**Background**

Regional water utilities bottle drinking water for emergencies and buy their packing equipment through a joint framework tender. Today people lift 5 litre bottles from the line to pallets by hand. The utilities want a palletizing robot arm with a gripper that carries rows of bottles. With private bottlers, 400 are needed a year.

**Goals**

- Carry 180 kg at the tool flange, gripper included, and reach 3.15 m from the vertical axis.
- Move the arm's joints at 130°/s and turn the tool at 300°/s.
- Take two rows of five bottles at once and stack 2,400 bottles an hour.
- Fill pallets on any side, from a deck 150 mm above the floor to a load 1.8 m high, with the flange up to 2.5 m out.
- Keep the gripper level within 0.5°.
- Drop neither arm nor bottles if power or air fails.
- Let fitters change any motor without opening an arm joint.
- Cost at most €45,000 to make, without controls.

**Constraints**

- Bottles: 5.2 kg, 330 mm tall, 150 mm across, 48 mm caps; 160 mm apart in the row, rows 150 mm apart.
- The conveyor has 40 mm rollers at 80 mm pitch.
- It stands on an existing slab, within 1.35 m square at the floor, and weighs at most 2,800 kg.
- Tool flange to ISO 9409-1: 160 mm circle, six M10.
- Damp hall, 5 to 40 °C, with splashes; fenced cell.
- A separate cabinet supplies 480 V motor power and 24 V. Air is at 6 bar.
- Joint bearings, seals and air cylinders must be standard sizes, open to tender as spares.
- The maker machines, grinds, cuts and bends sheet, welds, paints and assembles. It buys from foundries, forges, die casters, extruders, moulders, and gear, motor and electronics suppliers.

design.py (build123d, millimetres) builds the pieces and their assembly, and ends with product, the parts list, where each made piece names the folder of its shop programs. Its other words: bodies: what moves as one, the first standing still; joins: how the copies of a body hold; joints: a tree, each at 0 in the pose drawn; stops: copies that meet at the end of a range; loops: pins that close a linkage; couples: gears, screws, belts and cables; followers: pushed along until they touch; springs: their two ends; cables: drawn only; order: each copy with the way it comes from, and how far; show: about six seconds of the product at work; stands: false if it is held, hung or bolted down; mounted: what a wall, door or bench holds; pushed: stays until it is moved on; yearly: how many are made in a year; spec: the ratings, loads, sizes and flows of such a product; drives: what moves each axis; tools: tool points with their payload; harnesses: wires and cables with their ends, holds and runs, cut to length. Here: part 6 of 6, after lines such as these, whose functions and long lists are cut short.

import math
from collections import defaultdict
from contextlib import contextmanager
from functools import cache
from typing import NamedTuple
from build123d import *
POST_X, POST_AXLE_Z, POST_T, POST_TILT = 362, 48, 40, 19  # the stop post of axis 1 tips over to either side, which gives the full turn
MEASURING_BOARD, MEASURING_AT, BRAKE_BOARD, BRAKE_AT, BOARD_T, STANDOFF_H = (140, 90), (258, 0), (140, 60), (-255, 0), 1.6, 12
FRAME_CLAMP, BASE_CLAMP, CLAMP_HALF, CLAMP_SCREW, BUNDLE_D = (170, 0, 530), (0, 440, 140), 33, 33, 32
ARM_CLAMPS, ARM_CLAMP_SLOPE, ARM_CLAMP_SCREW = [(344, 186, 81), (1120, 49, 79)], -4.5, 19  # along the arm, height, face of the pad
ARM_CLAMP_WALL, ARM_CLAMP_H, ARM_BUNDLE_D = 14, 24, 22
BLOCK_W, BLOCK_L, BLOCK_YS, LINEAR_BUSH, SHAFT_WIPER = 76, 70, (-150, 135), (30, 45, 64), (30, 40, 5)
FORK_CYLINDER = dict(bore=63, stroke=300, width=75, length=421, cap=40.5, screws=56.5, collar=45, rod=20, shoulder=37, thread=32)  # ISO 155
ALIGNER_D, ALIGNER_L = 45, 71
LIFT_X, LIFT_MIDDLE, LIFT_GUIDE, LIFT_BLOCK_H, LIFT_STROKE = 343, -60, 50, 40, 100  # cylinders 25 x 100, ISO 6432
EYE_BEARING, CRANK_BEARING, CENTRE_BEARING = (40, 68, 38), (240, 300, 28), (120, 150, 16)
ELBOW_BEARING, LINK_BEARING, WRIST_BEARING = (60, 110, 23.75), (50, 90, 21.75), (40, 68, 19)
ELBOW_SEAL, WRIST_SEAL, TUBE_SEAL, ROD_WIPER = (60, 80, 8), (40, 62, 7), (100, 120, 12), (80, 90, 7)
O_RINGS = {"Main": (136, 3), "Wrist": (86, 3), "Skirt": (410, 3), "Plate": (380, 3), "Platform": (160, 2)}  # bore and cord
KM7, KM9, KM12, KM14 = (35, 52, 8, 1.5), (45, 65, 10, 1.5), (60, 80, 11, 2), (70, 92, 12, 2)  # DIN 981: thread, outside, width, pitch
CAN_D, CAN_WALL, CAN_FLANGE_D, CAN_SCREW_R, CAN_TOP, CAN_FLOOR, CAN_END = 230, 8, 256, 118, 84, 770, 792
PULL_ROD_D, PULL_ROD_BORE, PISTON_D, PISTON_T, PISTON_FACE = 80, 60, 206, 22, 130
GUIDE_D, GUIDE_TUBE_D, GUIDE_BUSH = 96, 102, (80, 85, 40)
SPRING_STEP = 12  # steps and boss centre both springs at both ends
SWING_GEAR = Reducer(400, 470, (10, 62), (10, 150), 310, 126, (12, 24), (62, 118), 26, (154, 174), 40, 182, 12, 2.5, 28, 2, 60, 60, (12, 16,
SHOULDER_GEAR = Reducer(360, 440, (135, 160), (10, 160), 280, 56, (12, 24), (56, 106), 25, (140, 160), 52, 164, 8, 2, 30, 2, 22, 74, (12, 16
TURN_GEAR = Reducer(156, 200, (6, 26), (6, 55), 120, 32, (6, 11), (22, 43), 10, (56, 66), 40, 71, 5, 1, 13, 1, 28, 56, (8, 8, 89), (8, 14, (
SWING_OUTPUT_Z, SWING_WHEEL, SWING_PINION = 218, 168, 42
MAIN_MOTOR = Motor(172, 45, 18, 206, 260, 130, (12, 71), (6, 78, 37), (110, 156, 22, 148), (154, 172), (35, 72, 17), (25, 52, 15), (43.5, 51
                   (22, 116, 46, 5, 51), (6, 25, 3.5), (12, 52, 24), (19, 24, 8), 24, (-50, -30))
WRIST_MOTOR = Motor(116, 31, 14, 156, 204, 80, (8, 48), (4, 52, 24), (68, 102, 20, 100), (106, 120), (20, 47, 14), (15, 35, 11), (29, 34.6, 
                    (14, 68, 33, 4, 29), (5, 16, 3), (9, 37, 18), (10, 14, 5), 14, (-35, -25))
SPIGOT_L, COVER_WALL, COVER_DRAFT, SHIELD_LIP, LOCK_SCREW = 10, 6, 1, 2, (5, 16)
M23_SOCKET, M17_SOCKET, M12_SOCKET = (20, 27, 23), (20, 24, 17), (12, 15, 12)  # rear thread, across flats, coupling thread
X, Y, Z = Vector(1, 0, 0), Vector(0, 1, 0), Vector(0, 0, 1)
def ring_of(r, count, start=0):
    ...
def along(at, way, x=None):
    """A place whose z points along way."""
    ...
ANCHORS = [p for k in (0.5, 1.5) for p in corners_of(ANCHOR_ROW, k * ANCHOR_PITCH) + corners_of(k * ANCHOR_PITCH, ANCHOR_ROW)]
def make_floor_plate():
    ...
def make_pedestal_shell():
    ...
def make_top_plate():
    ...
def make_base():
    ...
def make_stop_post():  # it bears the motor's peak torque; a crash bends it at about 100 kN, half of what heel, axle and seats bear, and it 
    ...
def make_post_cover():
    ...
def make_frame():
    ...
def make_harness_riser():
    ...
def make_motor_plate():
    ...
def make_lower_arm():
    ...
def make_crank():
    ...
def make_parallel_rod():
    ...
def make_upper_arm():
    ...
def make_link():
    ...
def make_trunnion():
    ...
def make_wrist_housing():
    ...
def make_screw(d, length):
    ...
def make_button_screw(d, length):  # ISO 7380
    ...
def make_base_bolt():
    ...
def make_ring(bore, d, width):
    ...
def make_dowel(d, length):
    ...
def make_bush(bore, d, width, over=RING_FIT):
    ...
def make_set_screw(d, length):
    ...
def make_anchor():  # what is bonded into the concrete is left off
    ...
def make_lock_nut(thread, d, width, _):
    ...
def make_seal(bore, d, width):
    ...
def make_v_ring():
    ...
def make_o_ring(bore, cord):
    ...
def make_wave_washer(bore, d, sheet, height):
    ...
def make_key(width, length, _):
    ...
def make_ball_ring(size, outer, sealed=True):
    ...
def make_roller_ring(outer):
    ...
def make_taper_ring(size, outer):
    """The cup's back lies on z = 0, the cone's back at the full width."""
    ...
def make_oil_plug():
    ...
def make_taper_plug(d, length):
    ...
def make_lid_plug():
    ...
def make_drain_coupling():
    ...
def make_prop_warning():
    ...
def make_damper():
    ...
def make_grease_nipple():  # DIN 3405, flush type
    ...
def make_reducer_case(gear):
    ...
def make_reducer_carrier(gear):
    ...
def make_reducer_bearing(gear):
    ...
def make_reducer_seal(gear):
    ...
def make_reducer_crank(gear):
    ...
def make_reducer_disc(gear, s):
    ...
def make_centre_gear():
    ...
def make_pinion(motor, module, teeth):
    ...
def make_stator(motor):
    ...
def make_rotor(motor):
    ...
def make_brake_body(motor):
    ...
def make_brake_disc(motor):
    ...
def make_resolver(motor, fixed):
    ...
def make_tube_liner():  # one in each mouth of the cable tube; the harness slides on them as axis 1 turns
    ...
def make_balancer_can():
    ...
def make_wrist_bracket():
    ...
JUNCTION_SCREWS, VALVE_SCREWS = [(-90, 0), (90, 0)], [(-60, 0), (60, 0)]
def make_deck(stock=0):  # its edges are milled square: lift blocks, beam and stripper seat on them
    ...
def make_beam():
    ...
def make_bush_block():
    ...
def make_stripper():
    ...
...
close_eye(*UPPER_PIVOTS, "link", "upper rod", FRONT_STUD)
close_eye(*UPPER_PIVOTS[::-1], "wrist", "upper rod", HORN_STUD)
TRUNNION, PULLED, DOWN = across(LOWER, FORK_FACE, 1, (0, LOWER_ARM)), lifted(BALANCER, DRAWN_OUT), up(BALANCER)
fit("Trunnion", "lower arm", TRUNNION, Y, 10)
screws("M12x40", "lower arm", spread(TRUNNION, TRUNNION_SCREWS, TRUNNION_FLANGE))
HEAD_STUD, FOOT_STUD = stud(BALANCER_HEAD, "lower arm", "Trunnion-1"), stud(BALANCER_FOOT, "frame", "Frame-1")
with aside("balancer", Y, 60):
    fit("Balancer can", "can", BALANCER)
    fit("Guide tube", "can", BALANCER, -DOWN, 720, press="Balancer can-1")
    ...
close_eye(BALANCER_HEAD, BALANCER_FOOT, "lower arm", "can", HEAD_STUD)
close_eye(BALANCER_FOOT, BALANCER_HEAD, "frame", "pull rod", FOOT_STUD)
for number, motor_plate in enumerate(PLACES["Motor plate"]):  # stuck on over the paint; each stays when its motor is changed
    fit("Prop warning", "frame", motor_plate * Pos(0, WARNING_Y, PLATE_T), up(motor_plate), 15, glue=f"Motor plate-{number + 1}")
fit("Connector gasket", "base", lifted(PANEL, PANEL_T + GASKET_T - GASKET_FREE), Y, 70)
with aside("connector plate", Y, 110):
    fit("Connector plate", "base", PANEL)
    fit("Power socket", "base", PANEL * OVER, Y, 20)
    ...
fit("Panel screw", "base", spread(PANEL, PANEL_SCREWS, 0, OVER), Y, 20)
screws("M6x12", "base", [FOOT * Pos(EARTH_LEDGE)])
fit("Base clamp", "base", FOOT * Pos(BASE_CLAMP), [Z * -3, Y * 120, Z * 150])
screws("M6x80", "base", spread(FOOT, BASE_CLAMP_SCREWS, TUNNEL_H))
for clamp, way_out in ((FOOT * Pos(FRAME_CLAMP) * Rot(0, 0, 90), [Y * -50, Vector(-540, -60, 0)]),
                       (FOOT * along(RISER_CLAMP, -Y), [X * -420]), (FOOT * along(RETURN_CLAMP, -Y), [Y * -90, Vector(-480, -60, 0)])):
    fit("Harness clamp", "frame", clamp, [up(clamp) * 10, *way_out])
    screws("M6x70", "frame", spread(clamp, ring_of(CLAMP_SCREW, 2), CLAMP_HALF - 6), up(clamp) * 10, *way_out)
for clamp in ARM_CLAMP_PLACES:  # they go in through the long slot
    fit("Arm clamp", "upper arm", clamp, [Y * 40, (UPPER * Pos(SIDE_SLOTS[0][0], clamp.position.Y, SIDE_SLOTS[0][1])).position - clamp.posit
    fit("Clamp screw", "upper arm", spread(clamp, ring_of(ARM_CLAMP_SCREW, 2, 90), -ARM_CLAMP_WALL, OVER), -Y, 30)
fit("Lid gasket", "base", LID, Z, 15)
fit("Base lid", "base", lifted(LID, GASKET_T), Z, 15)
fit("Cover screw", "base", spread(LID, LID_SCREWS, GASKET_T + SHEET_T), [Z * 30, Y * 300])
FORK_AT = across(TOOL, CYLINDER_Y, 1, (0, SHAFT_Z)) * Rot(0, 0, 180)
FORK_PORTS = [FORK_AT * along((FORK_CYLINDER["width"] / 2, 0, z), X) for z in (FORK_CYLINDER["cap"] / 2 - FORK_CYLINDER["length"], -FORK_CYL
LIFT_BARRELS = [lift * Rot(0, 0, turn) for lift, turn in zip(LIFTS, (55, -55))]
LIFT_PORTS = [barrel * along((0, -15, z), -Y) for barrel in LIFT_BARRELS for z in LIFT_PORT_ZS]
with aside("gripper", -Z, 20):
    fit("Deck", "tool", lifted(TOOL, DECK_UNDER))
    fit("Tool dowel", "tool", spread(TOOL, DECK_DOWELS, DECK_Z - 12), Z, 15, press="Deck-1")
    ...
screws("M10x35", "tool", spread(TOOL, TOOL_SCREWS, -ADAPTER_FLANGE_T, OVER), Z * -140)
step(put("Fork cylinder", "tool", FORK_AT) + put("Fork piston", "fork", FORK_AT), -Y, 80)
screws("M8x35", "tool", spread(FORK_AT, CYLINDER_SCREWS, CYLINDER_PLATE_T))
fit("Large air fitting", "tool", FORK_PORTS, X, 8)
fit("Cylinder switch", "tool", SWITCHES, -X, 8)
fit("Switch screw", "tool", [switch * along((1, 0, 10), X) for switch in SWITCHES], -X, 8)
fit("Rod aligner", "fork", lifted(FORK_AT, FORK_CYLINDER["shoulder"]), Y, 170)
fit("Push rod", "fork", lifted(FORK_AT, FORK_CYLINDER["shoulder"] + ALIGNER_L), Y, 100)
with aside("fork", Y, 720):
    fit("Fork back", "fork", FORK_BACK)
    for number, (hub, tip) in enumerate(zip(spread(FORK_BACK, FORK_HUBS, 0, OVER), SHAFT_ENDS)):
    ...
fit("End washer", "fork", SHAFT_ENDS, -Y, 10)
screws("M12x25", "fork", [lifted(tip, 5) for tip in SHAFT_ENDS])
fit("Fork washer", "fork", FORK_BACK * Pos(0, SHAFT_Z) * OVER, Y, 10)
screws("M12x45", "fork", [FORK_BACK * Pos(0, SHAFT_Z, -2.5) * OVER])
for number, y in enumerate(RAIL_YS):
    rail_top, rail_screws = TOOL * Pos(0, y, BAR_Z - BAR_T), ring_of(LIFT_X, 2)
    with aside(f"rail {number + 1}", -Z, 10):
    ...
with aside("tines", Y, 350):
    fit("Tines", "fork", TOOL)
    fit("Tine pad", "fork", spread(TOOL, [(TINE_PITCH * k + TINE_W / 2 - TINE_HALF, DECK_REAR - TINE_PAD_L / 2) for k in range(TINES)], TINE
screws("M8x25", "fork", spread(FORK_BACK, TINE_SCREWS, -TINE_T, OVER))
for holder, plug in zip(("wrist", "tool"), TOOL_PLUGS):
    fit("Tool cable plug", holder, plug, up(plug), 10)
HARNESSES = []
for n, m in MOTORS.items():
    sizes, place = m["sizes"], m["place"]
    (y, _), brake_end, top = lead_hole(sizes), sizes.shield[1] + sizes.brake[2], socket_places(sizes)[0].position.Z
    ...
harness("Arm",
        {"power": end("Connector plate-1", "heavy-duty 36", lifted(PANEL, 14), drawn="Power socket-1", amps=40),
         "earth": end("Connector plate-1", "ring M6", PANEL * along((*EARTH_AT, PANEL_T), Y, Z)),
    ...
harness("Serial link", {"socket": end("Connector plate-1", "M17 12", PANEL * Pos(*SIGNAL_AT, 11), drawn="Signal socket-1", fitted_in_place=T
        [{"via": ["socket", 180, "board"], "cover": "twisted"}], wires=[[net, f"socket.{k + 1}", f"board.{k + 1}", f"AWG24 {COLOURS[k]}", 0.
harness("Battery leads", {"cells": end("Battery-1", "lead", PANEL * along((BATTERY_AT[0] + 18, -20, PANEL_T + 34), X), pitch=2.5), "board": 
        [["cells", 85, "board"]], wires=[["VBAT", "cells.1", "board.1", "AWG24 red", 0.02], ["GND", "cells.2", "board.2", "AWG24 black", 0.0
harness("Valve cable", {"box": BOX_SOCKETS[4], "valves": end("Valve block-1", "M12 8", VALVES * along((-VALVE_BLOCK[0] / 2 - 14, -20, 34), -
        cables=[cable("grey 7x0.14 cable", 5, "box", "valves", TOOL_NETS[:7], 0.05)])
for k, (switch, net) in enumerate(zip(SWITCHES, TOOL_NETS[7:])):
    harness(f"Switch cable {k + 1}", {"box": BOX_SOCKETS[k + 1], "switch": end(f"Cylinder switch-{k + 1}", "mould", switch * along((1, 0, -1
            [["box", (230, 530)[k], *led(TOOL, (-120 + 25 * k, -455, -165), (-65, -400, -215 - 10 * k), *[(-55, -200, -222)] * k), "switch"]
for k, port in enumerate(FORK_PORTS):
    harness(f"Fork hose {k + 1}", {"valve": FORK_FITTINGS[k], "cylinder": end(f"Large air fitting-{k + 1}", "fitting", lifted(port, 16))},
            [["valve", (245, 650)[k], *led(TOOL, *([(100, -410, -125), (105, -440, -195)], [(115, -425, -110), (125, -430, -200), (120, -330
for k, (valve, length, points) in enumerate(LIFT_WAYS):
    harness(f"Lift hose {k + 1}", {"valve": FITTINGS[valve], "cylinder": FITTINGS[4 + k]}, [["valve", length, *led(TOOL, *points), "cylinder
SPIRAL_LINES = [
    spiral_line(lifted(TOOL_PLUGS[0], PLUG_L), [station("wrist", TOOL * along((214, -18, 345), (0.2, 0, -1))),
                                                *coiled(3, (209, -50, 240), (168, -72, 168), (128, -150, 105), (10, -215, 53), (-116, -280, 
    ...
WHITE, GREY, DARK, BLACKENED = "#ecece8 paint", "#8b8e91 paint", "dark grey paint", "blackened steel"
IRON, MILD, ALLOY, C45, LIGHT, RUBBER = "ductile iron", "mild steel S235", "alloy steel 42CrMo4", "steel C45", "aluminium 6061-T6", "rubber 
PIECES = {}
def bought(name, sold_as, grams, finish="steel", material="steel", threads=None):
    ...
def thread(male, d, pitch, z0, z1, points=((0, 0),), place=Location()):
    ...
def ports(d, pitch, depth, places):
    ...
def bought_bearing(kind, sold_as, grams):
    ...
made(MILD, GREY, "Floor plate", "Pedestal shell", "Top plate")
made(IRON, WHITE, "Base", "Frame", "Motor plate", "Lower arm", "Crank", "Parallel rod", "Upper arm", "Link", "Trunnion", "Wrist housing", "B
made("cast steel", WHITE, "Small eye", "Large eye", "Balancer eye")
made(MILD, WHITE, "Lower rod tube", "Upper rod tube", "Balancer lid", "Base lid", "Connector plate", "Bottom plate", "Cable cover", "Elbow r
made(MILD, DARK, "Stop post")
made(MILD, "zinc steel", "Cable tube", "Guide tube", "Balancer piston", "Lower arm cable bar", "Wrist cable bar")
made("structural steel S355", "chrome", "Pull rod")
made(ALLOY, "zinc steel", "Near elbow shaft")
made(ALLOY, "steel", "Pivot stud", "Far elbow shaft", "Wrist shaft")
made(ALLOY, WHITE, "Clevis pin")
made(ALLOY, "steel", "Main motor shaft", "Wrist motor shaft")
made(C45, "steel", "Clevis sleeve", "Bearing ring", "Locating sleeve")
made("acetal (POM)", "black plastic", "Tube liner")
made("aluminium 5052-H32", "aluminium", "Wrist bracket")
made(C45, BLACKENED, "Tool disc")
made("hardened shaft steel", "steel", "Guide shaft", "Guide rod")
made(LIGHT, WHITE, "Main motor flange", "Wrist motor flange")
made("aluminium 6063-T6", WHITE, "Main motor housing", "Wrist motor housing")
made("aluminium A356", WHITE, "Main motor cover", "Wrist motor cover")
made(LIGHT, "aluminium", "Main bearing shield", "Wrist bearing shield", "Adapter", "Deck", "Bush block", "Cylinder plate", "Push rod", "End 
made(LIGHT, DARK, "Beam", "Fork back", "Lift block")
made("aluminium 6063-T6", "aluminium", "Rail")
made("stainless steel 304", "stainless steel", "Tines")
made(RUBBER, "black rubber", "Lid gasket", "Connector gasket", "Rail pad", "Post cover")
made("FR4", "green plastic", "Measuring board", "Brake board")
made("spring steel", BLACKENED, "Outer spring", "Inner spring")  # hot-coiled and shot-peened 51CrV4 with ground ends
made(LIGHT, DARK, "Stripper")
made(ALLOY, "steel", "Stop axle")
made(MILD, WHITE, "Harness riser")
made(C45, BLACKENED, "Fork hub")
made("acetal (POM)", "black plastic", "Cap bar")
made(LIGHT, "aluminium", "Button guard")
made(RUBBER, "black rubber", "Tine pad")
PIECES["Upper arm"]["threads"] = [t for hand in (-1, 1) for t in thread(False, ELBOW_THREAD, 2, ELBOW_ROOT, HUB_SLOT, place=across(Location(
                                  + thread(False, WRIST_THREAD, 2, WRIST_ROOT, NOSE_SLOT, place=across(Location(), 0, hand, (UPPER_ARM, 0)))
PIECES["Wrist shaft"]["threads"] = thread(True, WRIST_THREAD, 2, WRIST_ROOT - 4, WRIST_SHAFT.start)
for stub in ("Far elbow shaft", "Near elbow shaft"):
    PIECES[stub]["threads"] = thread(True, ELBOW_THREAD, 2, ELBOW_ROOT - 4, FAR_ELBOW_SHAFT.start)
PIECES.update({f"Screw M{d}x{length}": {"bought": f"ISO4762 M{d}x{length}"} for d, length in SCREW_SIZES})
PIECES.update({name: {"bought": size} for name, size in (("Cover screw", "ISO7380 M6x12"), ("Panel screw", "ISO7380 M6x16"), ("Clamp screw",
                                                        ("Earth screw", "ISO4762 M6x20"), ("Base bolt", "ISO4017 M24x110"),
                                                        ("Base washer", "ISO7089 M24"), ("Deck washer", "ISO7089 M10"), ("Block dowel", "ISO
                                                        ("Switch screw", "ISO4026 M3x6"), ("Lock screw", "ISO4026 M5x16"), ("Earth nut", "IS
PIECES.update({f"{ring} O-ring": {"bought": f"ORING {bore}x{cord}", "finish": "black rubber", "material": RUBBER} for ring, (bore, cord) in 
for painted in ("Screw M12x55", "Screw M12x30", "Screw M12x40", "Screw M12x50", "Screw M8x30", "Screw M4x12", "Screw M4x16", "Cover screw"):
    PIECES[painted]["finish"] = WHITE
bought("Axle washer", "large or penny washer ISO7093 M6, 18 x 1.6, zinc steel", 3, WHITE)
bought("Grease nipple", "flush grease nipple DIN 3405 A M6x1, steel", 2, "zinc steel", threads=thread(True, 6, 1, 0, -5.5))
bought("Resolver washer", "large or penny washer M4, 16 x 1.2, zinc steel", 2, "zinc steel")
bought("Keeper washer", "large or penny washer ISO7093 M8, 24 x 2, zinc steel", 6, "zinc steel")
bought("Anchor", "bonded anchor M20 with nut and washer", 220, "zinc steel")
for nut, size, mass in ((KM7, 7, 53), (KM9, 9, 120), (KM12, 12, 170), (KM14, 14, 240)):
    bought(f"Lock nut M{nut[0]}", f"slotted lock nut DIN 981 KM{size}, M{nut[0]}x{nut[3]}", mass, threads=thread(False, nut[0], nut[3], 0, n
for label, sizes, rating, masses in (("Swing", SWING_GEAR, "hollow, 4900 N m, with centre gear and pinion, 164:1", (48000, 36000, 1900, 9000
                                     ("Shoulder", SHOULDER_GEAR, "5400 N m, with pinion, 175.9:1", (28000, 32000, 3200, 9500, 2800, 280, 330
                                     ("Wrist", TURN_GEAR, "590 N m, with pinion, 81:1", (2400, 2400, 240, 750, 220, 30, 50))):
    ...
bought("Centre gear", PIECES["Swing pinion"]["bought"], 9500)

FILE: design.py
# The motors give their rated torque to 1500 and 2000 rpm, and reach their top speed for a second at a time
for label, sizes, winding, holding, masses in (("Main", MAIN_MOTOR, "480 V, 5.5 kW, 35 N m at 21 A, peak 88 N m, to 4000 rpm", "36 N m, 24 V 20 W", (8150, 5280, 2700, 330, 170, 90)),
                                               ("Wrist", WRIST_MOTOR, "480 V, 1.5 kW, 7 N m at 5 A, peak 18 N m, to 4500 rpm", "9 N m, 24 V 12 W", (2050, 1100, 650, 80, 70, 35))):
    for part, finish, mass in (("stator", "copper", masses[0]), ("rotor", "steel", masses[1])):
        bought(f"{label} {part}", f"frameless servo motor {sizes.stator[1]} mm, {winding}, with thermistor", mass, finish)
    for part, mass in (("brake", masses[2]), ("brake disc", masses[3])):
        bought(f"{label} {part}", f"spring-applied holding brake {holding}", mass, BLACKENED)
    for part, mass in (("resolver", masses[4]), ("resolver rotor", masses[5])):
        bought(f"{label} {part}", f"frameless resolver {sizes.resolver[1]} mm, 5 V", mass)
    bought(f"{label} key", "parallel key DIN6885 A {0} x {0} x {1}, steel C45".format(*sizes.key), sizes.key[1] // 4, material=C45)
    bought(f"{label} motor seal", "rotary shaft seal {} x {} x {}, type A, fkm".format(*sizes.seal), sizes.seal[0] // 2, "black rubber", "rubber FKM")
for label, sold, mass in (("Main", "6205, 51.6 x 43.5 x 0.6, 100 N", 3), ("Wrist", "6202, 34.6 x 29 x 0.4, 60 N", 1)):
    PIECES[f"{label} wave washer"] = {"bought": f"wave spring washer for bearing {sold}", "grams": mass, "finish": "steel", "material": "spring steel", "flexible": True}
bought_bearing("Main front bearing", "deep groove ball bearing 6207-2RS, sealed and greased for life, 35 x 72 x 17", 290)
bought_bearing("Main rear bearing", "deep groove ball bearing 6205-2RS, sealed and greased for life, 25 x 52 x 15", 130)
bought_bearing("Wrist front bearing", "deep groove ball bearing 6204-2RS, sealed and greased for life, 20 x 47 x 14", 110)
bought_bearing("Wrist rear bearing", "deep groove ball bearing 6202-2RS, sealed and greased for life, 15 x 35 x 11", 46)
bought_bearing("Crank bearing", "deep groove ball bearing 61848, sealed, 240 x 300 x 28", 4400)
bought_bearing("Centre bearing", "deep groove ball bearing 61824, 120 x 150 x 16", 540)
bought_bearing("Eye bearing", "double-row cylindrical roller bearing NNF 5008, sealed, 40 x 68 x 38", 560)
bought_bearing("Elbow bearing", "taper roller bearing 30212, 60 x 110 x 23.75", 900)
bought_bearing("Link bearing", "taper roller bearing 30210, 50 x 90 x 21.75", 540)
bought_bearing("Wrist bearing", "taper roller bearing 32008, 40 x 68 x 19", 270)
# Shaft seals are sold oversize outside and undersize at the lip, and dowels oversize; they are drawn as fitted
for part, sizes in (("Elbow seal", ELBOW_SEAL), ("Wrist seal", WRIST_SEAL), ("Tube seal", TUBE_SEAL)):
    bought(part, "rotary shaft seal {} x {} x {}, type A, nbr".format(*sizes), sizes[0] // 2, "black rubber", RUBBER)
bought("Link seal", "V-ring shaft seal V-110L, nbr", 15, "black rubber", RUBBER)

bought("Rod wiper", "metal-cased rod wiper, lip seal 80 x 90 x 7, nbr", 25, "black rubber", RUBBER)
bought("Shaft wiper", "metal-cased rod wiper, lip seal 30 x 40 x 5, nbr", 6, "black rubber", RUBBER)
bought("Lid plug", "slotted plastic screw plug M12", 2, "white plastic", "PA6", thread(True, 12, 1.75, 0, -12))
bought("Guide bush", "wrapped composite bush 80 x 85 x 40", 200, "bronze")
bought("Lift bush", "linear ball bush with square flange and pilot, triple length, sealed, 16 x 32 x 103", 450)
bought("Linear bush", "linear ball bush LM30UU, 30 x 45 x 64", 250)
bought("Damper", "polyurethane stop buffer 64 x 36 x 25 with two steel bushes", 85, "black rubber", "TPU")
bought("Oil plug", "screw plug DIN 908 M16x1.5 with sealing ring", 22, WHITE, threads=thread(True, 16, 1.5, 0, -12))
for size, pitch, length, mass in ((16, 1.5, 10, 12), (10, 1, 8, 4)):
    bought(f"Taper plug M{size}", f"taper screw plug DIN906 M{size}x{pitch}, steel, hexagon socket {size // 2}", mass, WHITE, threads=thread(True, size, pitch, 0, -length))
bought("Drain coupling", "oil drain coupling M16x1.5 with dust cap", 130, "black rubber", threads=thread(True, 16, 1.5, 0, -12))
bought("Prop warning", "engraved warning plate 110 x 24 x 1, yellow, self-adhesive: prop the arm and drain the oil before undoing this motor", 7, "#f2c200 paint", "aluminium")
bought("Panel nut", "hex lock nut M20x1.5, 24 across flats, 3 high", 5, "nickel", "brass", thread(False, 20, 1.5, 0, 3))
bought("Motor socket", "M23 power panel socket, 8 pins (1, PE, 3, 4, A to D), 630 V 28 A", 50, "nickel", "brass", thread(True, 20, 1.5, 0, -11))
bought("Wrist motor socket", "M17 power panel socket, 8 pins (1 to 7, PE), 630 V 14 A", 35, "nickel", "brass", thread(True, 20, 1.5, 0, -11))
bought("Signal socket", "M17 signal panel socket, 12 pins, 3 A", 35, "nickel", "brass", thread(True, 20, 1.5, 0, -11))
bought("Resolver socket", "M12 panel socket, 8 pins, 2 A", 14, "nickel", "brass", thread(True, 12, 1.5, 0, -11))
bought("Power socket", "modular heavy-duty bulkhead socket with gasket, size 16B, 36 crimp contacts, 500 V, 40 A for the motors", 260, "grey paint", "aluminium")
bought("Tool connector", "surface-mounted tool connector housing with two M12 sockets, 12 pins", 240, "grey paint", "aluminium", thread(False, 6, 1, 0, 12, [(0, -30), (0, 30)]) + thread(True, 12, 1, -7, -16))
bought("Tool cable plug", "moulded M12 plug of the spiral tool cable 12x0.25", 15, "grey plastic", "TPU", thread(False, 12, 1, 0, -7))
bought("Air union", "bulkhead push-in union M20x1.5, 10 mm tube", 50, "nickel", "brass", thread(True, 20, 1.5, 0, -16))
bought("Air elbow", "bulkhead push-in elbow M20x1.5, 10 mm tube", 70, "nickel", "brass", thread(True, 20, 1.5, 0, -16))
bought("Small air fitting", "push-in pneumatic fitting G1/8, straight, 6 mm tube, 10 bar", 10, "nickel", "brass", thread(True, 9.73, 0.907, 0, -6))
bought("Fork air fitting", "push-in pneumatic fitting G1/8, straight, 8 mm tube, 10 bar", 12, "nickel", "brass", thread(True, 9.73, 0.907, 0, -6))
bought("Check valve", "push-in pneumatic fitting G1/4 with check valve, 10 mm tube, 10 bar", 28, "nickel", "brass", thread(True, 13.16, 1.337, 0, -6))
bought("Large air fitting", "push-in pneumatic fitting G3/8, straight, 8 mm tube, 10 bar", 28, "nickel", "brass", thread(True, 16.66, 1.337, 0, -6))
bought("Standoff", "male-female hexagon standoff M3 x 12 + 4, 5.5 across flats, brass", 2.5, "brass", "brass", thread(True, 3, 0.5, 0, -4) + thread(False, 3, 0.5, STANDOFF_H, STANDOFF_H - 7))
bought("Release button", "sealed push button 12 mm for circuit boards, momentary, 24 V 2 A", 5, "black plastic", "PA6")
bought("Battery", "lithium battery pack 7.2 V 17 Ah in its holder, with fuse, blocking diode and leads", 230, "black plastic", "ABS")
bought("Harness clamp", f"two-part cable clamp DIN 3015, {BUNDLE_D} mm", 110, "black plastic", "PP")
bought("Base clamp", f"two-part cable clamp DIN 3015, {BUNDLE_D} mm, with two M6 inserts", 125, "black plastic", "PP", thread(False, 6, 1, 18 - CLAMP_HALF, -CLAMP_HALF, ring_of(CLAMP_SCREW, 2)))
bought("Arm clamp", f"two-part cable clamp, {ARM_BUNDLE_D} mm, with two M8 inserts", 70, "black plastic", "PP", thread(False, 8, 1.25, 0, 14, ring_of(ARM_CLAMP_SCREW, 2, 90)))
for size in (14, 20, ARM_BUNDLE_D):
    bought(f"Bar clip {size}", f"cable clip for an 8 mm rod, {size} mm", 6, "black plastic", "PA6")
bought("Cable clip", "rubber-lined cable clip, 20 mm", 14, "black rubber")
bought("Hose clamp", "two-part hose clamp DIN 3015, 10 mm", 25, "black plastic", "PP")
bought("Grommet", "split rubber cable grommet for a 36 mm hole", 18, "#dcdcd8 plastic", "rubber EPDM")
bought("Junction box", "sensor and actuator junction box 240 x 140 x 85, 24 V, seven M12 sockets and a toggle switch", 1100, "#c9cbcb plastic", "PC",
       thread(False, 6, 1, 0, 12, JUNCTION_SCREWS) + thread(True, 12, 1, 5, 14, place=JUNCTION_PORTS[0]))
bought("Valve block", "valve terminal, two bistable 5/2 solenoid valves 24 V 1 W, with exhaust throttles, silencers and a pressure switch", 1900, "black plastic", "aluminium",
       thread(False, 6, 1, 0, 12, VALVE_SCREWS) + ports(9.73, 0.907, 8, VALVE_PORTS) + ports(13.16, 1.337, 8, VALVE_INLETS))
bought("Slot nut", "T-slot nut for profile, slot 10, M8, slide-in, steel", 14, "zinc steel", threads=thread(False, 8, 1.25, -5, 4))
bought("Cylinder switch", "magnetic cylinder switch for a T-slot, 24 V, with lead", 4, "black plastic", "PA6", ports(3, 0.5, 6.6, [along((2, 0, 10), X)]))
FORK_DRIVE, LIFT_DRIVE = "ISO air cylinder 63 x 300, magnetic piston, 1870 N at 6 bar", "round air cylinder ISO 6432, 25 x 100, 295 N at 6 bar"
bought("Fork cylinder", FORK_DRIVE, 3100, "aluminium", "aluminium", thread(False, 8, 1.25, 0, -16, CYLINDER_SCREWS) + ports(16.66, 1.337, 10, [FORK_AT.inverse() * port for port in FORK_PORTS]))
bought("Fork piston", FORK_DRIVE, 1300, "chrome", threads=thread(True, 16, 1.5, FORK_CYLINDER["shoulder"], FORK_CYLINDER["shoulder"] + FORK_CYLINDER["thread"]))
bought("Rod aligner", "self-aligning piston rod coupler M16x1.5, steel", 660, "zinc steel",
       threads=thread(False, 16, 1.5, 0, FORK_CYLINDER["thread"] + 3) + thread(True, 16, 1.5, ALIGNER_L, ALIGNER_L + FORK_CYLINDER["thread"]))
bought("Lift cylinder", LIFT_DRIVE, 250, "stainless steel", threads=thread(True, 22, 1.5, 0, -22) + ports(9.73, 0.907, 7, [LIFT_BARRELS[0].inverse() * port for port in LIFT_PORTS[:2]]))
bought("Lift piston", LIFT_DRIVE, 140, "chrome", threads=thread(True, 10, 1.25, -28, -50))


def copies(piece, shape):
    return [place * shape for place in PLACES[piece]]


if __name__ == "__main__":
    assembly = Compound(children=[
        *copies("Floor plate", make_floor_plate()),  # Floor plate
        *copies("Pedestal shell", make_pedestal_shell()),  # Pedestal shell
        *copies("Top plate", make_top_plate()),  # Top plate
        *copies("Base", make_base()),  # Base
        *copies("Frame", make_frame()),  # Frame
        *copies("Motor plate", make_motor_plate()),  # Motor plate
        *copies("Lower arm", make_lower_arm()),  # Lower arm
        *copies("Crank", make_crank()),  # Crank
        *copies("Parallel rod", make_parallel_rod()),  # Parallel rod
        *copies("Upper arm", make_upper_arm()),  # Upper arm
        *copies("Link", make_link()),  # Link
        *copies("Trunnion", make_trunnion()),  # Trunnion
        *copies("Wrist housing", make_wrist_housing()),  # Wrist housing
        *copies("Balancer can", make_balancer_can()),  # Balancer can
        *copies("Small eye", make_small_eye()),  # Small eye
        *copies("Large eye", make_large_eye()),  # Large eye
        *copies("Balancer eye", make_balancer_eye()),  # Balancer eye
        *copies("Lower rod tube", make_lower_rod_tube()),  # Lower rod tube
        *copies("Upper rod tube", make_upper_rod_tube()),  # Upper rod tube
        *copies("Balancer lid", make_balancer_lid()),  # Balancer lid
        *copies("Base lid", make_base_lid()),  # Base lid
        *copies("Connector plate", make_connector_plate()),  # Connector plate
        *copies("Bottom plate", make_bottom_plate()),  # Bottom plate
        *copies("Cable cover", make_cable_cover()),  # Cable cover
        *copies("Elbow ring", make_elbow_ring()),  # Elbow ring
        *copies("Link cap", make_link_cap()),  # Link cap
        *copies("Wrist cap", make_wrist_cap()),  # Wrist cap
        *copies("Eye cap", make_eye_cap()),  # Eye cap
        *copies("Stop post", make_stop_post()),  # Stop post
        *copies("Post cover", make_post_cover()),  # Post cover
        *copies("Cable tube", make_cable_tube()),  # Cable tube
        *copies("Guide tube", make_guide_tube()),  # Guide tube
        *copies("Balancer piston", make_balancer_piston()),  # Balancer piston
        *copies("Lower arm cable bar", make_lower_arm_cable_bar()),  # Lower arm cable bar
        *copies("Wrist cable bar", make_wrist_cable_bar()),  # Wrist cable bar
        *copies("Pull rod", make_pull_rod()),  # Pull rod
        *copies("Near elbow shaft", make_near_elbow_shaft()),  # Near elbow shaft
        *copies("Pivot stud", make_pivot_stud()),  # Pivot stud
        *copies("Far elbow shaft", make_far_elbow_shaft()),  # Far elbow shaft
        *copies("Wrist shaft", make_wrist_shaft()),  # Wrist shaft
        *copies("Clevis pin", make_clevis_pin()),  # Clevis pin
        *copies("Main motor shaft", make_main_motor_shaft()),  # Main motor shaft
        *copies("Wrist motor shaft", make_wrist_motor_shaft()),  # Wrist motor shaft
        *copies("Clevis sleeve", make_clevis_sleeve()),  # Clevis sleeve
        *copies("Bearing ring", make_bearing_ring()),  # Bearing ring
        *copies("Locating sleeve", make_locating_sleeve()),  # Locating sleeve
        *copies("Tube liner", make_tube_liner()),  # Tube liner
        *copies("Tool disc", make_tool_disc()),  # Tool disc
        *copies("Guide shaft", make_guide_shaft()),  # Guide shaft
        *copies("Guide rod", make_guide_rod()),  # Guide rod
        *copies("Main motor flange", make_main_motor_flange()),  # Main motor flange
        *copies("Wrist motor flange", make_wrist_motor_flange()),  # Wrist motor flange
        *copies("Main motor housing", make_main_motor_housing()),  # Main motor housing
        *copies("Wrist motor housing", make_wrist_motor_housing()),  # Wrist motor housing
        *copies("Main motor cover", make_main_motor_cover()),  # Main motor cover
        *copies("Wrist motor cover", make_wrist_motor_cover()),  # Wrist motor cover
        *copies("Main bearing shield", make_main_bearing_shield()),  # Main bearing shield
        *copies("Wrist bearing shield", make_wrist_bearing_shield()),  # Wrist bearing shield
        *copies("Wrist bracket", make_wrist_bracket()),  # Wrist bracket
        *copies("Adapter", make_adapter()),  # Adapter
        *copies("Deck", make_deck()),  # Deck
        *copies("Bush block", make_bush_block()),  # Bush block
        *copies("Cylinder plate", make_cylinder_plate()),  # Cylinder plate
        *copies("Push rod", make_push_rod()),  # Push rod
        *copies("End washer", make_end_washer()),  # End washer
        *copies("Rod coupler", make_rod_coupler()),  # Rod coupler
        *copies("Cross bar", make_cross_bar()),  # Cross bar
        *copies("Hose post", make_hose_post()),  # Hose post
        *copies("Beam", make_beam()),  # Beam
        *copies("Fork back", make_fork_back()),  # Fork back
        *copies("Lift block", make_lift_block()),  # Lift block
        *copies("Rail", make_rail()),  # Rail
        *copies("Tines", make_tines()),  # Tines
        *copies("Lid gasket", make_lid_gasket()),  # Lid gasket
        *copies("Connector gasket", make_connector_gasket()),  # Connector gasket
        *copies("Rail pad", make_rail_pad()),  # Rail pad
        *copies("Measuring board", make_measuring_board()),  # Measuring board
        *copies("Brake board", make_brake_board()),  # Brake board
        *copies("Outer spring", make_outer_spring()),  # Outer spring
        *copies("Inner spring", make_inner_spring()),  # Inner spring
        *copies("Stripper", make_stripper()),  # Stripper
        *copies("Stop axle", make_stop_axle()),  # Stop axle
        *copies("Harness riser", make_harness_riser()),  # Harness riser
        *copies("Fork hub", make_fork_hub()),  # Fork hub
        *copies("Cap bar", make_cap_bar()),  # Cap bar
        *copies("Button guard", make_button_guard()),  # Button guard
        *copies("Tine pad", make_tine_pad()),  # Tine pad
        *copies("Screw M3x6", make_screw(3, 6)),  # Screw M3x6
        *copies("Screw M4x8", make_screw(4, 8)),  # Screw M4x8
        *copies("Screw M4x10", make_screw(4, 10)),  # Screw M4x10
        *copies("Screw M4x12", make_screw(4, 12)),  # Screw M4x12
        *copies("Screw M4x16", make_screw(4, 16)),  # Screw M4x16
        *copies("Screw M4x40", make_screw(4, 40)),  # Screw M4x40
        *copies("Screw M5x12", make_screw(5, 12)),  # Screw M5x12
        *copies("Screw M5x20", make_screw(5, 20)),  # Screw M5x20
        *copies("Screw M5x45", make_screw(5, 45)),  # Screw M5x45
        *copies("Screw M5x55", make_screw(5, 55)),  # Screw M5x55
        *copies("Screw M6x12", make_screw(6, 12)),  # Screw M6x12
        *copies("Screw M6x16", make_screw(6, 16)),  # Screw M6x16
        *copies("Screw M6x20", make_screw(6, 20)),  # Screw M6x20
        *copies("Screw M6x25", make_screw(6, 25)),  # Screw M6x25
        *copies("Screw M6x30", make_screw(6, 30)),  # Screw M6x30
        *copies("Screw M6x35", make_screw(6, 35)),  # Screw M6x35
        *copies("Screw M6x60", make_screw(6, 60)),  # Screw M6x60
        *copies("Screw M6x70", make_screw(6, 70)),  # Screw M6x70
        *copies("Screw M6x80", make_screw(6, 80)),  # Screw M6x80
        *copies("Screw M8x16", make_screw(8, 16)),  # Screw M8x16
        *copies("Screw M8x20", make_screw(8, 20)),  # Screw M8x20
        *copies("Screw M8x25", make_screw(8, 25)),  # Screw M8x25
        *copies("Screw M8x30", make_screw(8, 30)),  # Screw M8x30
        *copies("Screw M8x35", make_screw(8, 35)),  # Screw M8x35
        *copies("Screw M8x70", make_screw(8, 70)),  # Screw M8x70
        *copies("Screw M10x30", make_screw(10, 30)),  # Screw M10x30
        *copies("Screw M10x35", make_screw(10, 35)),  # Screw M10x35
        *copies("Screw M10x40", make_screw(10, 40)),  # Screw M10x40
        *copies("Screw M12x25", make_screw(12, 25)),  # Screw M12x25
        *copies("Screw M12x30", make_screw(12, 30)),  # Screw M12x30
        *copies("Screw M12x40", make_screw(12, 40)),  # Screw M12x40
        *copies("Screw M12x45", make_screw(12, 45)),  # Screw M12x45
        *copies("Screw M12x50", make_screw(12, 50)),  # Screw M12x50
        *copies("Screw M12x55", make_screw(12, 55)),  # Screw M12x55
        *copies("Screw M12x90", make_screw(12, 90)),  # Screw M12x90
        *copies("Screw M16x60", make_screw(16, 60)),  # Screw M16x60
        *copies("Cover screw", make_button_screw(6, 12)),  # Cover screw
        *copies("Panel screw", make_button_screw(6, 16)),  # Panel screw
        *copies("Clamp screw", make_button_screw(8, 25)),  # Clamp screw
        *copies("Earth screw", make_screw(6, 20)),  # Earth screw
        *copies("Base bolt", make_base_bolt()),  # Base bolt
        *copies("Base washer", make_ring(25, 44, 4)),  # Base washer
        *copies("Deck washer", make_ring(10.5, 20, 2)),  # Deck washer
        *copies("Block dowel", make_dowel(8, 20)),  # Block dowel
        *copies("Tool dowel", make_dowel(10, 24)),  # Tool dowel
        *copies("Switch screw", make_set_screw(3, 6)),  # Switch screw
        *copies("Lock screw", make_set_screw(*LOCK_SCREW)),  # Lock screw
        *copies("Earth nut", make_earth_nut()),  # Earth nut
        *copies("Fork washer", make_ring(13, 24, 2.5)),  # Fork washer
        *copies("Main O-ring", make_o_ring(*O_RINGS["Main"])),  # Main O-ring
        *copies("Wrist O-ring", make_o_ring(*O_RINGS["Wrist"])),  # Wrist O-ring
        *copies("Skirt O-ring", make_o_ring(*O_RINGS["Skirt"])),  # Skirt O-ring
        *copies("Plate O-ring", make_o_ring(*O_RINGS["Plate"])),  # Plate O-ring
        *copies("Platform O-ring", make_o_ring(*O_RINGS["Platform"])),  # Platform O-ring
        *copies("Axle washer", make_ring(6.4, 18, 1.6)),  # Axle washer
        *copies("Grease nipple", make_grease_nipple()),  # Grease nipple
        *copies("Resolver washer", make_ring(4.3, 16, 1.2)),  # Resolver washer
        *copies("Keeper washer", make_ring(8.4, 24, 2)),  # Keeper washer
        *copies("Anchor", make_anchor()),  # Anchor
        *copies("Lock nut M35", make_lock_nut(*KM7)),  # Lock nut M35
        *copies("Lock nut M45", make_lock_nut(*KM9)),  # Lock nut M45
        *copies("Lock nut M60", make_lock_nut(*KM12)),  # Lock nut M60
        *copies("Lock nut M70", make_lock_nut(*KM14)),  # Lock nut M70
        *copies("Swing reducer case", make_reducer_case(SWING_GEAR)),  # Swing reducer case
        *copies("Swing reducer carrier", make_reducer_carrier(SWING_GEAR)),  # Swing reducer carrier
        *copies("Swing reducer crankshaft", make_reducer_crank(SWING_GEAR)),  # Swing reducer crankshaft
        *copies("Swing reducer first disc", make_reducer_disc(SWING_GEAR, 1)),  # Swing reducer first disc
        *copies("Swing reducer second disc", make_reducer_disc(SWING_GEAR, -1)),  # Swing reducer second disc
        *copies("Swing reducer bearing", make_reducer_bearing(SWING_GEAR)),  # Swing reducer bearing
        *copies("Swing pinion", make_pinion(MAIN_MOTOR, SWING_GEAR.module, SWING_PINION)),  # Swing pinion
        *copies("Swing reducer seal", make_reducer_seal(SWING_GEAR)),  # Swing reducer seal
        *copies("Shoulder reducer case", make_reducer_case(SHOULDER_GEAR)),  # Shoulder reducer case
        *copies("Shoulder reducer carrier", make_reducer_carrier(SHOULDER_GEAR)),  # Shoulder reducer carrier
        *copies("Shoulder reducer crankshaft", make_reducer_crank(SHOULDER_GEAR)),  # Shoulder reducer crankshaft
        *copies("Shoulder reducer first disc", make_reducer_disc(SHOULDER_GEAR, 1)),  # Shoulder reducer first disc
        *copies("Shoulder reducer second disc", make_reducer_disc(SHOULDER_GEAR, -1)),  # Shoulder reducer second disc
        *copies("Shoulder reducer bearing", make_reducer_bearing(SHOULDER_GEAR)),  # Shoulder reducer bearing
        *copies("Shoulder pinion", make_pinion(MAIN_MOTOR, SHOULDER_GEAR.module, SHOULDER_GEAR.sun)),  # Shoulder pinion
        *copies("Shoulder reducer seal", make_reducer_seal(SHOULDER_GEAR)),  # Shoulder reducer seal
        *copies("Wrist reducer case", make_reducer_case(TURN_GEAR)),  # Wrist reducer case
        *copies("Wrist reducer carrier", make_reducer_carrier(TURN_GEAR)),  # Wrist reducer carrier
        *copies("Wrist reducer crankshaft", make_reducer_crank(TURN_GEAR)),  # Wrist reducer crankshaft
        *copies("Wrist reducer first disc", make_reducer_disc(TURN_GEAR, 1)),  # Wrist reducer first disc
        *copies("Wrist reducer second disc", make_reducer_disc(TURN_GEAR, -1)),  # Wrist reducer second disc
        *copies("Wrist reducer bearing", make_reducer_bearing(TURN_GEAR)),  # Wrist reducer bearing
        *copies("Wrist pinion", make_pinion(WRIST_MOTOR, TURN_GEAR.module, TURN_GEAR.sun)),  # Wrist pinion
        *copies("Wrist reducer seal", make_reducer_seal(TURN_GEAR)),  # Wrist reducer seal
        *copies("Centre gear", make_centre_gear()),  # Centre gear
        *copies("Main stator", make_stator(MAIN_MOTOR)),  # Main stator
        *copies("Main rotor", make_rotor(MAIN_MOTOR)),  # Main rotor
        *copies("Main brake", make_brake_body(MAIN_MOTOR)),  # Main brake
        *copies("Main brake disc", make_brake_disc(MAIN_MOTOR)),  # Main brake disc
        *copies("Main resolver", make_resolver(MAIN_MOTOR, fixed=True)),  # Main resolver
        *copies("Main resolver rotor", make_resolver(MAIN_MOTOR, fixed=False)),  # Main resolver rotor
        *copies("Main key", make_key(*MAIN_MOTOR.key)),  # Main key
        *copies("Main motor seal", make_seal(*MAIN_MOTOR.seal)),  # Main motor seal
        *copies("Wrist stator", make_stator(WRIST_MOTOR)),  # Wrist stator
        *copies("Wrist rotor", make_rotor(WRIST_MOTOR)),  # Wrist rotor
        *copies("Wrist brake", make_brake_body(WRIST_MOTOR)),  # Wrist brake
        *copies("Wrist brake disc", make_brake_disc(WRIST_MOTOR)),  # Wrist brake disc
        *copies("Wrist resolver", make_resolver(WRIST_MOTOR, fixed=True)),  # Wrist resolver
        *copies("Wrist resolver rotor", make_resolver(WRIST_MOTOR, fixed=False)),  # Wrist resolver rotor
        *copies("Wrist key", make_key(*WRIST_MOTOR.key)),  # Wrist key
        *copies("Wrist motor seal", make_seal(*WRIST_MOTOR.seal)),  # Wrist motor seal
        *copies("Main wave washer", make_wave_washer(*MAIN_MOTOR.wave)),  # Main wave washer
        *copies("Wrist wave washer", make_wave_washer(*WRIST_MOTOR.wave)),  # Wrist wave washer
        *copies("Main front bearing inner ring", make_ball_ring(MAIN_MOTOR.front_bearing, outer=False)),  # Main front bearing inner ring
        *copies("Main front bearing outer ring", make_ball_ring(MAIN_MOTOR.front_bearing, outer=True)),  # Main front bearing outer ring
        *copies("Main rear bearing inner ring", make_ball_ring(MAIN_MOTOR.rear_bearing, outer=False)),  # Main rear bearing inner ring
        *copies("Main rear bearing outer ring", make_ball_ring(MAIN_MOTOR.rear_bearing, outer=True)),  # Main rear bearing outer ring
        *copies("Wrist front bearing inner ring", make_ball_ring(WRIST_MOTOR.front_bearing, outer=False)),  # Wrist front bearing inner ring
        *copies("Wrist front bearing outer ring", make_ball_ring(WRIST_MOTOR.front_bearing, outer=True)),  # Wrist front bearing outer ring
        *copies("Wrist rear bearing inner ring", make_ball_ring(WRIST_MOTOR.rear_bearing, outer=False)),  # Wrist rear bearing inner ring
        *copies("Wrist rear bearing outer ring", make_ball_ring(WRIST_MOTOR.rear_bearing, outer=True)),  # Wrist rear bearing outer ring
        *copies("Crank bearing inner ring", make_ball_ring(CRANK_BEARING, outer=False)),  # Crank bearing inner ring
        *copies("Crank bearing outer ring", make_ball_ring(CRANK_BEARING, outer=True)),  # Crank bearing outer ring
        *copies("Centre bearing inner ring", make_ball_ring(CENTRE_BEARING, outer=False, sealed=False)),  # Centre bearing inner ring
        *copies("Centre bearing outer ring", make_ball_ring(CENTRE_BEARING, outer=True, sealed=False)),  # Centre bearing outer ring
        *copies("Eye bearing inner ring", make_roller_ring(outer=False)),  # Eye bearing inner ring
        *copies("Eye bearing outer ring", make_roller_ring(outer=True)),  # Eye bearing outer ring
        *copies("Elbow bearing inner ring", make_taper_ring(ELBOW_BEARING, outer=False)),  # Elbow bearing inner ring
        *copies("Elbow bearing outer ring", make_taper_ring(ELBOW_BEARING, outer=True)),  # Elbow bearing outer ring
        *copies("Link bearing inner ring", make_taper_ring(LINK_BEARING, outer=False)),  # Link bearing inner ring
        *copies("Link bearing outer ring", make_taper_ring(LINK_BEARING, outer=True)),  # Link bearing outer ring
        *copies("Wrist bearing inner ring", make_taper_ring(WRIST_BEARING, outer=False)),  # Wrist bearing inner ring
        *copies("Wrist bearing outer ring", make_taper_ring(WRIST_BEARING, outer=True)),  # Wrist bearing outer ring
        *copies("Elbow seal", make_seal(*ELBOW_SEAL)),  # Elbow seal
        *copies("Wrist seal", make_seal(*WRIST_SEAL)),  # Wrist seal
        *copies("Tube seal", make_seal(*TUBE_SEAL)),  # Tube seal
        *copies("Link seal", make_v_ring()),  # Link seal
        *copies("Rod wiper", make_seal(*ROD_WIPER)),  # Rod wiper
        *copies("Shaft wiper", make_seal(*SHAFT_WIPER)),  # Shaft wiper
        *copies("Lid plug", make_lid_plug()),  # Lid plug
        *copies("Guide bush", make_bush(*GUIDE_BUSH)),  # Guide bush

        *copies("Lift bush", make_lift_bush()),  # Lift bush
        *copies("Linear bush", make_bush(*LINEAR_BUSH, over=0)),  # Linear bush
        *copies("Damper", make_damper()),  # Damper
        *copies("Oil plug", make_oil_plug()),  # Oil plug
        *copies("Taper plug M16", make_taper_plug(16, 10)),  # Taper plug M16
        *copies("Taper plug M10", make_taper_plug(10, 8)),  # Taper plug M10
        *copies("Drain coupling", make_drain_coupling()),  # Drain coupling
        *copies("Prop warning", make_prop_warning()),  # Prop warning
        *copies("Panel nut", make_panel_nut()),  # Panel nut
        *copies("Motor socket", make_round_socket(*M23_SOCKET)),  # Motor socket
        *copies("Wrist motor socket", make_round_socket(*M17_SOCKET)),  # Wrist motor socket
        *copies("Signal socket", make_round_socket(*M17_SOCKET)),  # Signal socket
        *copies("Resolver socket", make_round_socket(*M12_SOCKET)),  # Resolver socket
        *copies("Power socket", make_power_socket()),  # Power socket
        *copies("Tool connector", make_coupler()),  # Tool connector
        *copies("Tool cable plug", make_tool_cable_plug()),  # Tool cable plug
        *copies("Air union", make_air_union()),  # Air union
        *copies("Air elbow", make_air_elbow()),  # Air elbow
        *copies("Small air fitting", make_air_fitting(9.73, 13, 6)),  # Small air fitting
        *copies("Fork air fitting", make_air_fitting(9.73, 14, 8)),  # Fork air fitting
        *copies("Check valve", make_air_fitting(13.16, 17, 10, CHECK_VALVE_L)),  # Check valve
        *copies("Large air fitting", make_air_fitting(16.66, 19, 8)),  # Large air fitting
        *copies("Standoff", make_standoff()),  # Standoff
        *copies("Release button", make_button()),  # Release button
        *copies("Battery", make_battery()),  # Battery
        *copies("Harness clamp", make_harness_clamp()),  # Harness clamp
        *copies("Base clamp", make_base_clamp()),  # Base clamp
        *copies("Arm clamp", make_arm_clamp()),  # Arm clamp
        *copies("Bar clip 14", make_bar_clip(14)),  # Bar clip 14
        *copies("Bar clip 20", make_bar_clip(20)),  # Bar clip 20
        *copies("Bar clip 22", make_bar_clip(ARM_BUNDLE_D)),  # Bar clip 22
        *copies("Cable clip", make_cable_clip()),  # Cable clip
        *copies("Hose clamp", make_hose_clamp()),  # Hose clamp
        *copies("Grommet", make_grommet()),  # Grommet
        *copies("Junction box", make_junction_box()),  # Junction box
        *copies("Valve block", make_valve_block()),  # Valve block
        *copies("Slot nut", make_slot_nut()),  # Slot nut
        *copies("Cylinder switch", make_cylinder_switch()),  # Cylinder switch
        *copies("Fork cylinder", make_fork_cylinder()),  # Fork cylinder
        *copies("Fork piston", make_fork_piston()),  # Fork piston
        *copies("Rod aligner", make_rod_aligner()),  # Rod aligner
        *copies("Lift cylinder", make_lift_cylinder()),  # Lift cylinder
        *copies("Lift piston", make_lift_piston()),  # Lift piston
    ])

STOPS = [{"joint": name, "at": at, "between": pair} for name, stroke, pair in (("fork", FORK_CYLINDER["stroke"], ["Fork piston-1", "Fork cylinder-1"]), ("hold-down", LIFT_STROKE, ["Lift piston-1", "Lift cylinder-1"]))
         for at in (0, stroke)] + [{"joint": "stop post", "at": at, "between": ["Stop post-1", "Base-1"]} for at in (0, -2 * POST_TILT)]

product = {
    "name": "Four-axis palletizing robot with bottle gripper",
    "yearly": 400,
    "pieces": PIECES,
    "bodies": dict(BODIES),
    "joins": JOINS,
    "joints": JOINTS,
    "loops": LOOPS,
    "couples": COUPLES,
    "stops": STOPS,
    "followers": [{"joint": "stop post", "between": ["Stop post-1", "Frame-1"], "pushed": True}],
    "springs": [{"copy": f"{coil} spring-1", "from": ["can", xyz(lifted(BALANCER, CAN_FLOOR - rise))], "to": ["pull rod", xyz(lifted(PULLED, PISTON_FACE + rise))]}
                for coil, rise in (("Outer", 0), ("Inner", SPRING_STEP))],
    # Within FOLD, and with the balancer's pull on axis 2, weight and payload ask 4200 N m at most of axes 2 and 3; each brake holds 6300.
    "drives": [*[{"joint": f"axis {n}", "by": [MOTORS[n]["stator"], MOTORS[n]["rotor"]], "rated": rated, "peak": peak, "speed": speed, "brake": True}
                 for n, rated, peak, speed in ((1, 4850, 12250, 130), (2, 5200, 13150, 130), (3, 5200, 13150, 130), (4, 480, 1230, 300))],  # the motor's torque by the ratio, less 15% in the gears
               {"joint": "fork", "by": ["Fork cylinder-1", "Fork piston-1"], "rated": 1500, "peak": 1680, "speed": 500},
               {"joint": "hold-down", "by": ["Lift cylinder-1", "Lift piston-1"], "rated": 440, "peak": 490, "speed": 300}],
    # The cap bars' pockets and the tines' pads hold the bottles to 1.5 g; the controller keeps a loaded swing to 1.2 g, and a brake stop adds 0.8 g across that.
    "tools": [{"on": "Tool disc-1", "at": xyz(TOOL), "payload_kg": 100}],  # on top of the gripper's own weight
    "harnesses": HARNESSES,
    "cables": SPIRAL_LINES,
    "order": BENCHES[0],
    "stands": False,  # it is anchored to the floor, and works inside a fence with interlocked gates
    "mounted": ["Floor plate-1", *[f"Anchor-{k + 1}" for k in range(len(ANCHORS))]],
    "show": [{"move": {"fork": 300}, "seconds": 0.7},
             {"move": {"axis 2": 4, "axis 3": -26}, "seconds": 0.8},
             {"move": {"axis 1": -190, "axis 2": 34, "axis 3": -8, "axis 4": 100}, "seconds": 1.8},
             {"move": {"axis 2": 56, "axis 3": 24}, "seconds": 0.8},
             {"move": {"fork": 0, "hold-down": 60}, "seconds": 0.7},
             {"move": {"axis 2": 20, "axis 3": -24}, "seconds": 0.8},
             {"move": {"axis 1": 0, "axis 2": 2, "axis 3": -16, "axis 4": 0}, "seconds": 1.8},
             {"move": {"axis 2": 0, "axis 3": 0}, "seconds": 0.6},
             {"move": {"hold-down": 0}, "seconds": 0.3}],
    "spec": {"grams": (1650 + 505 + 100) * 1000},  # robot, and estimates for pedestal and gripper
}
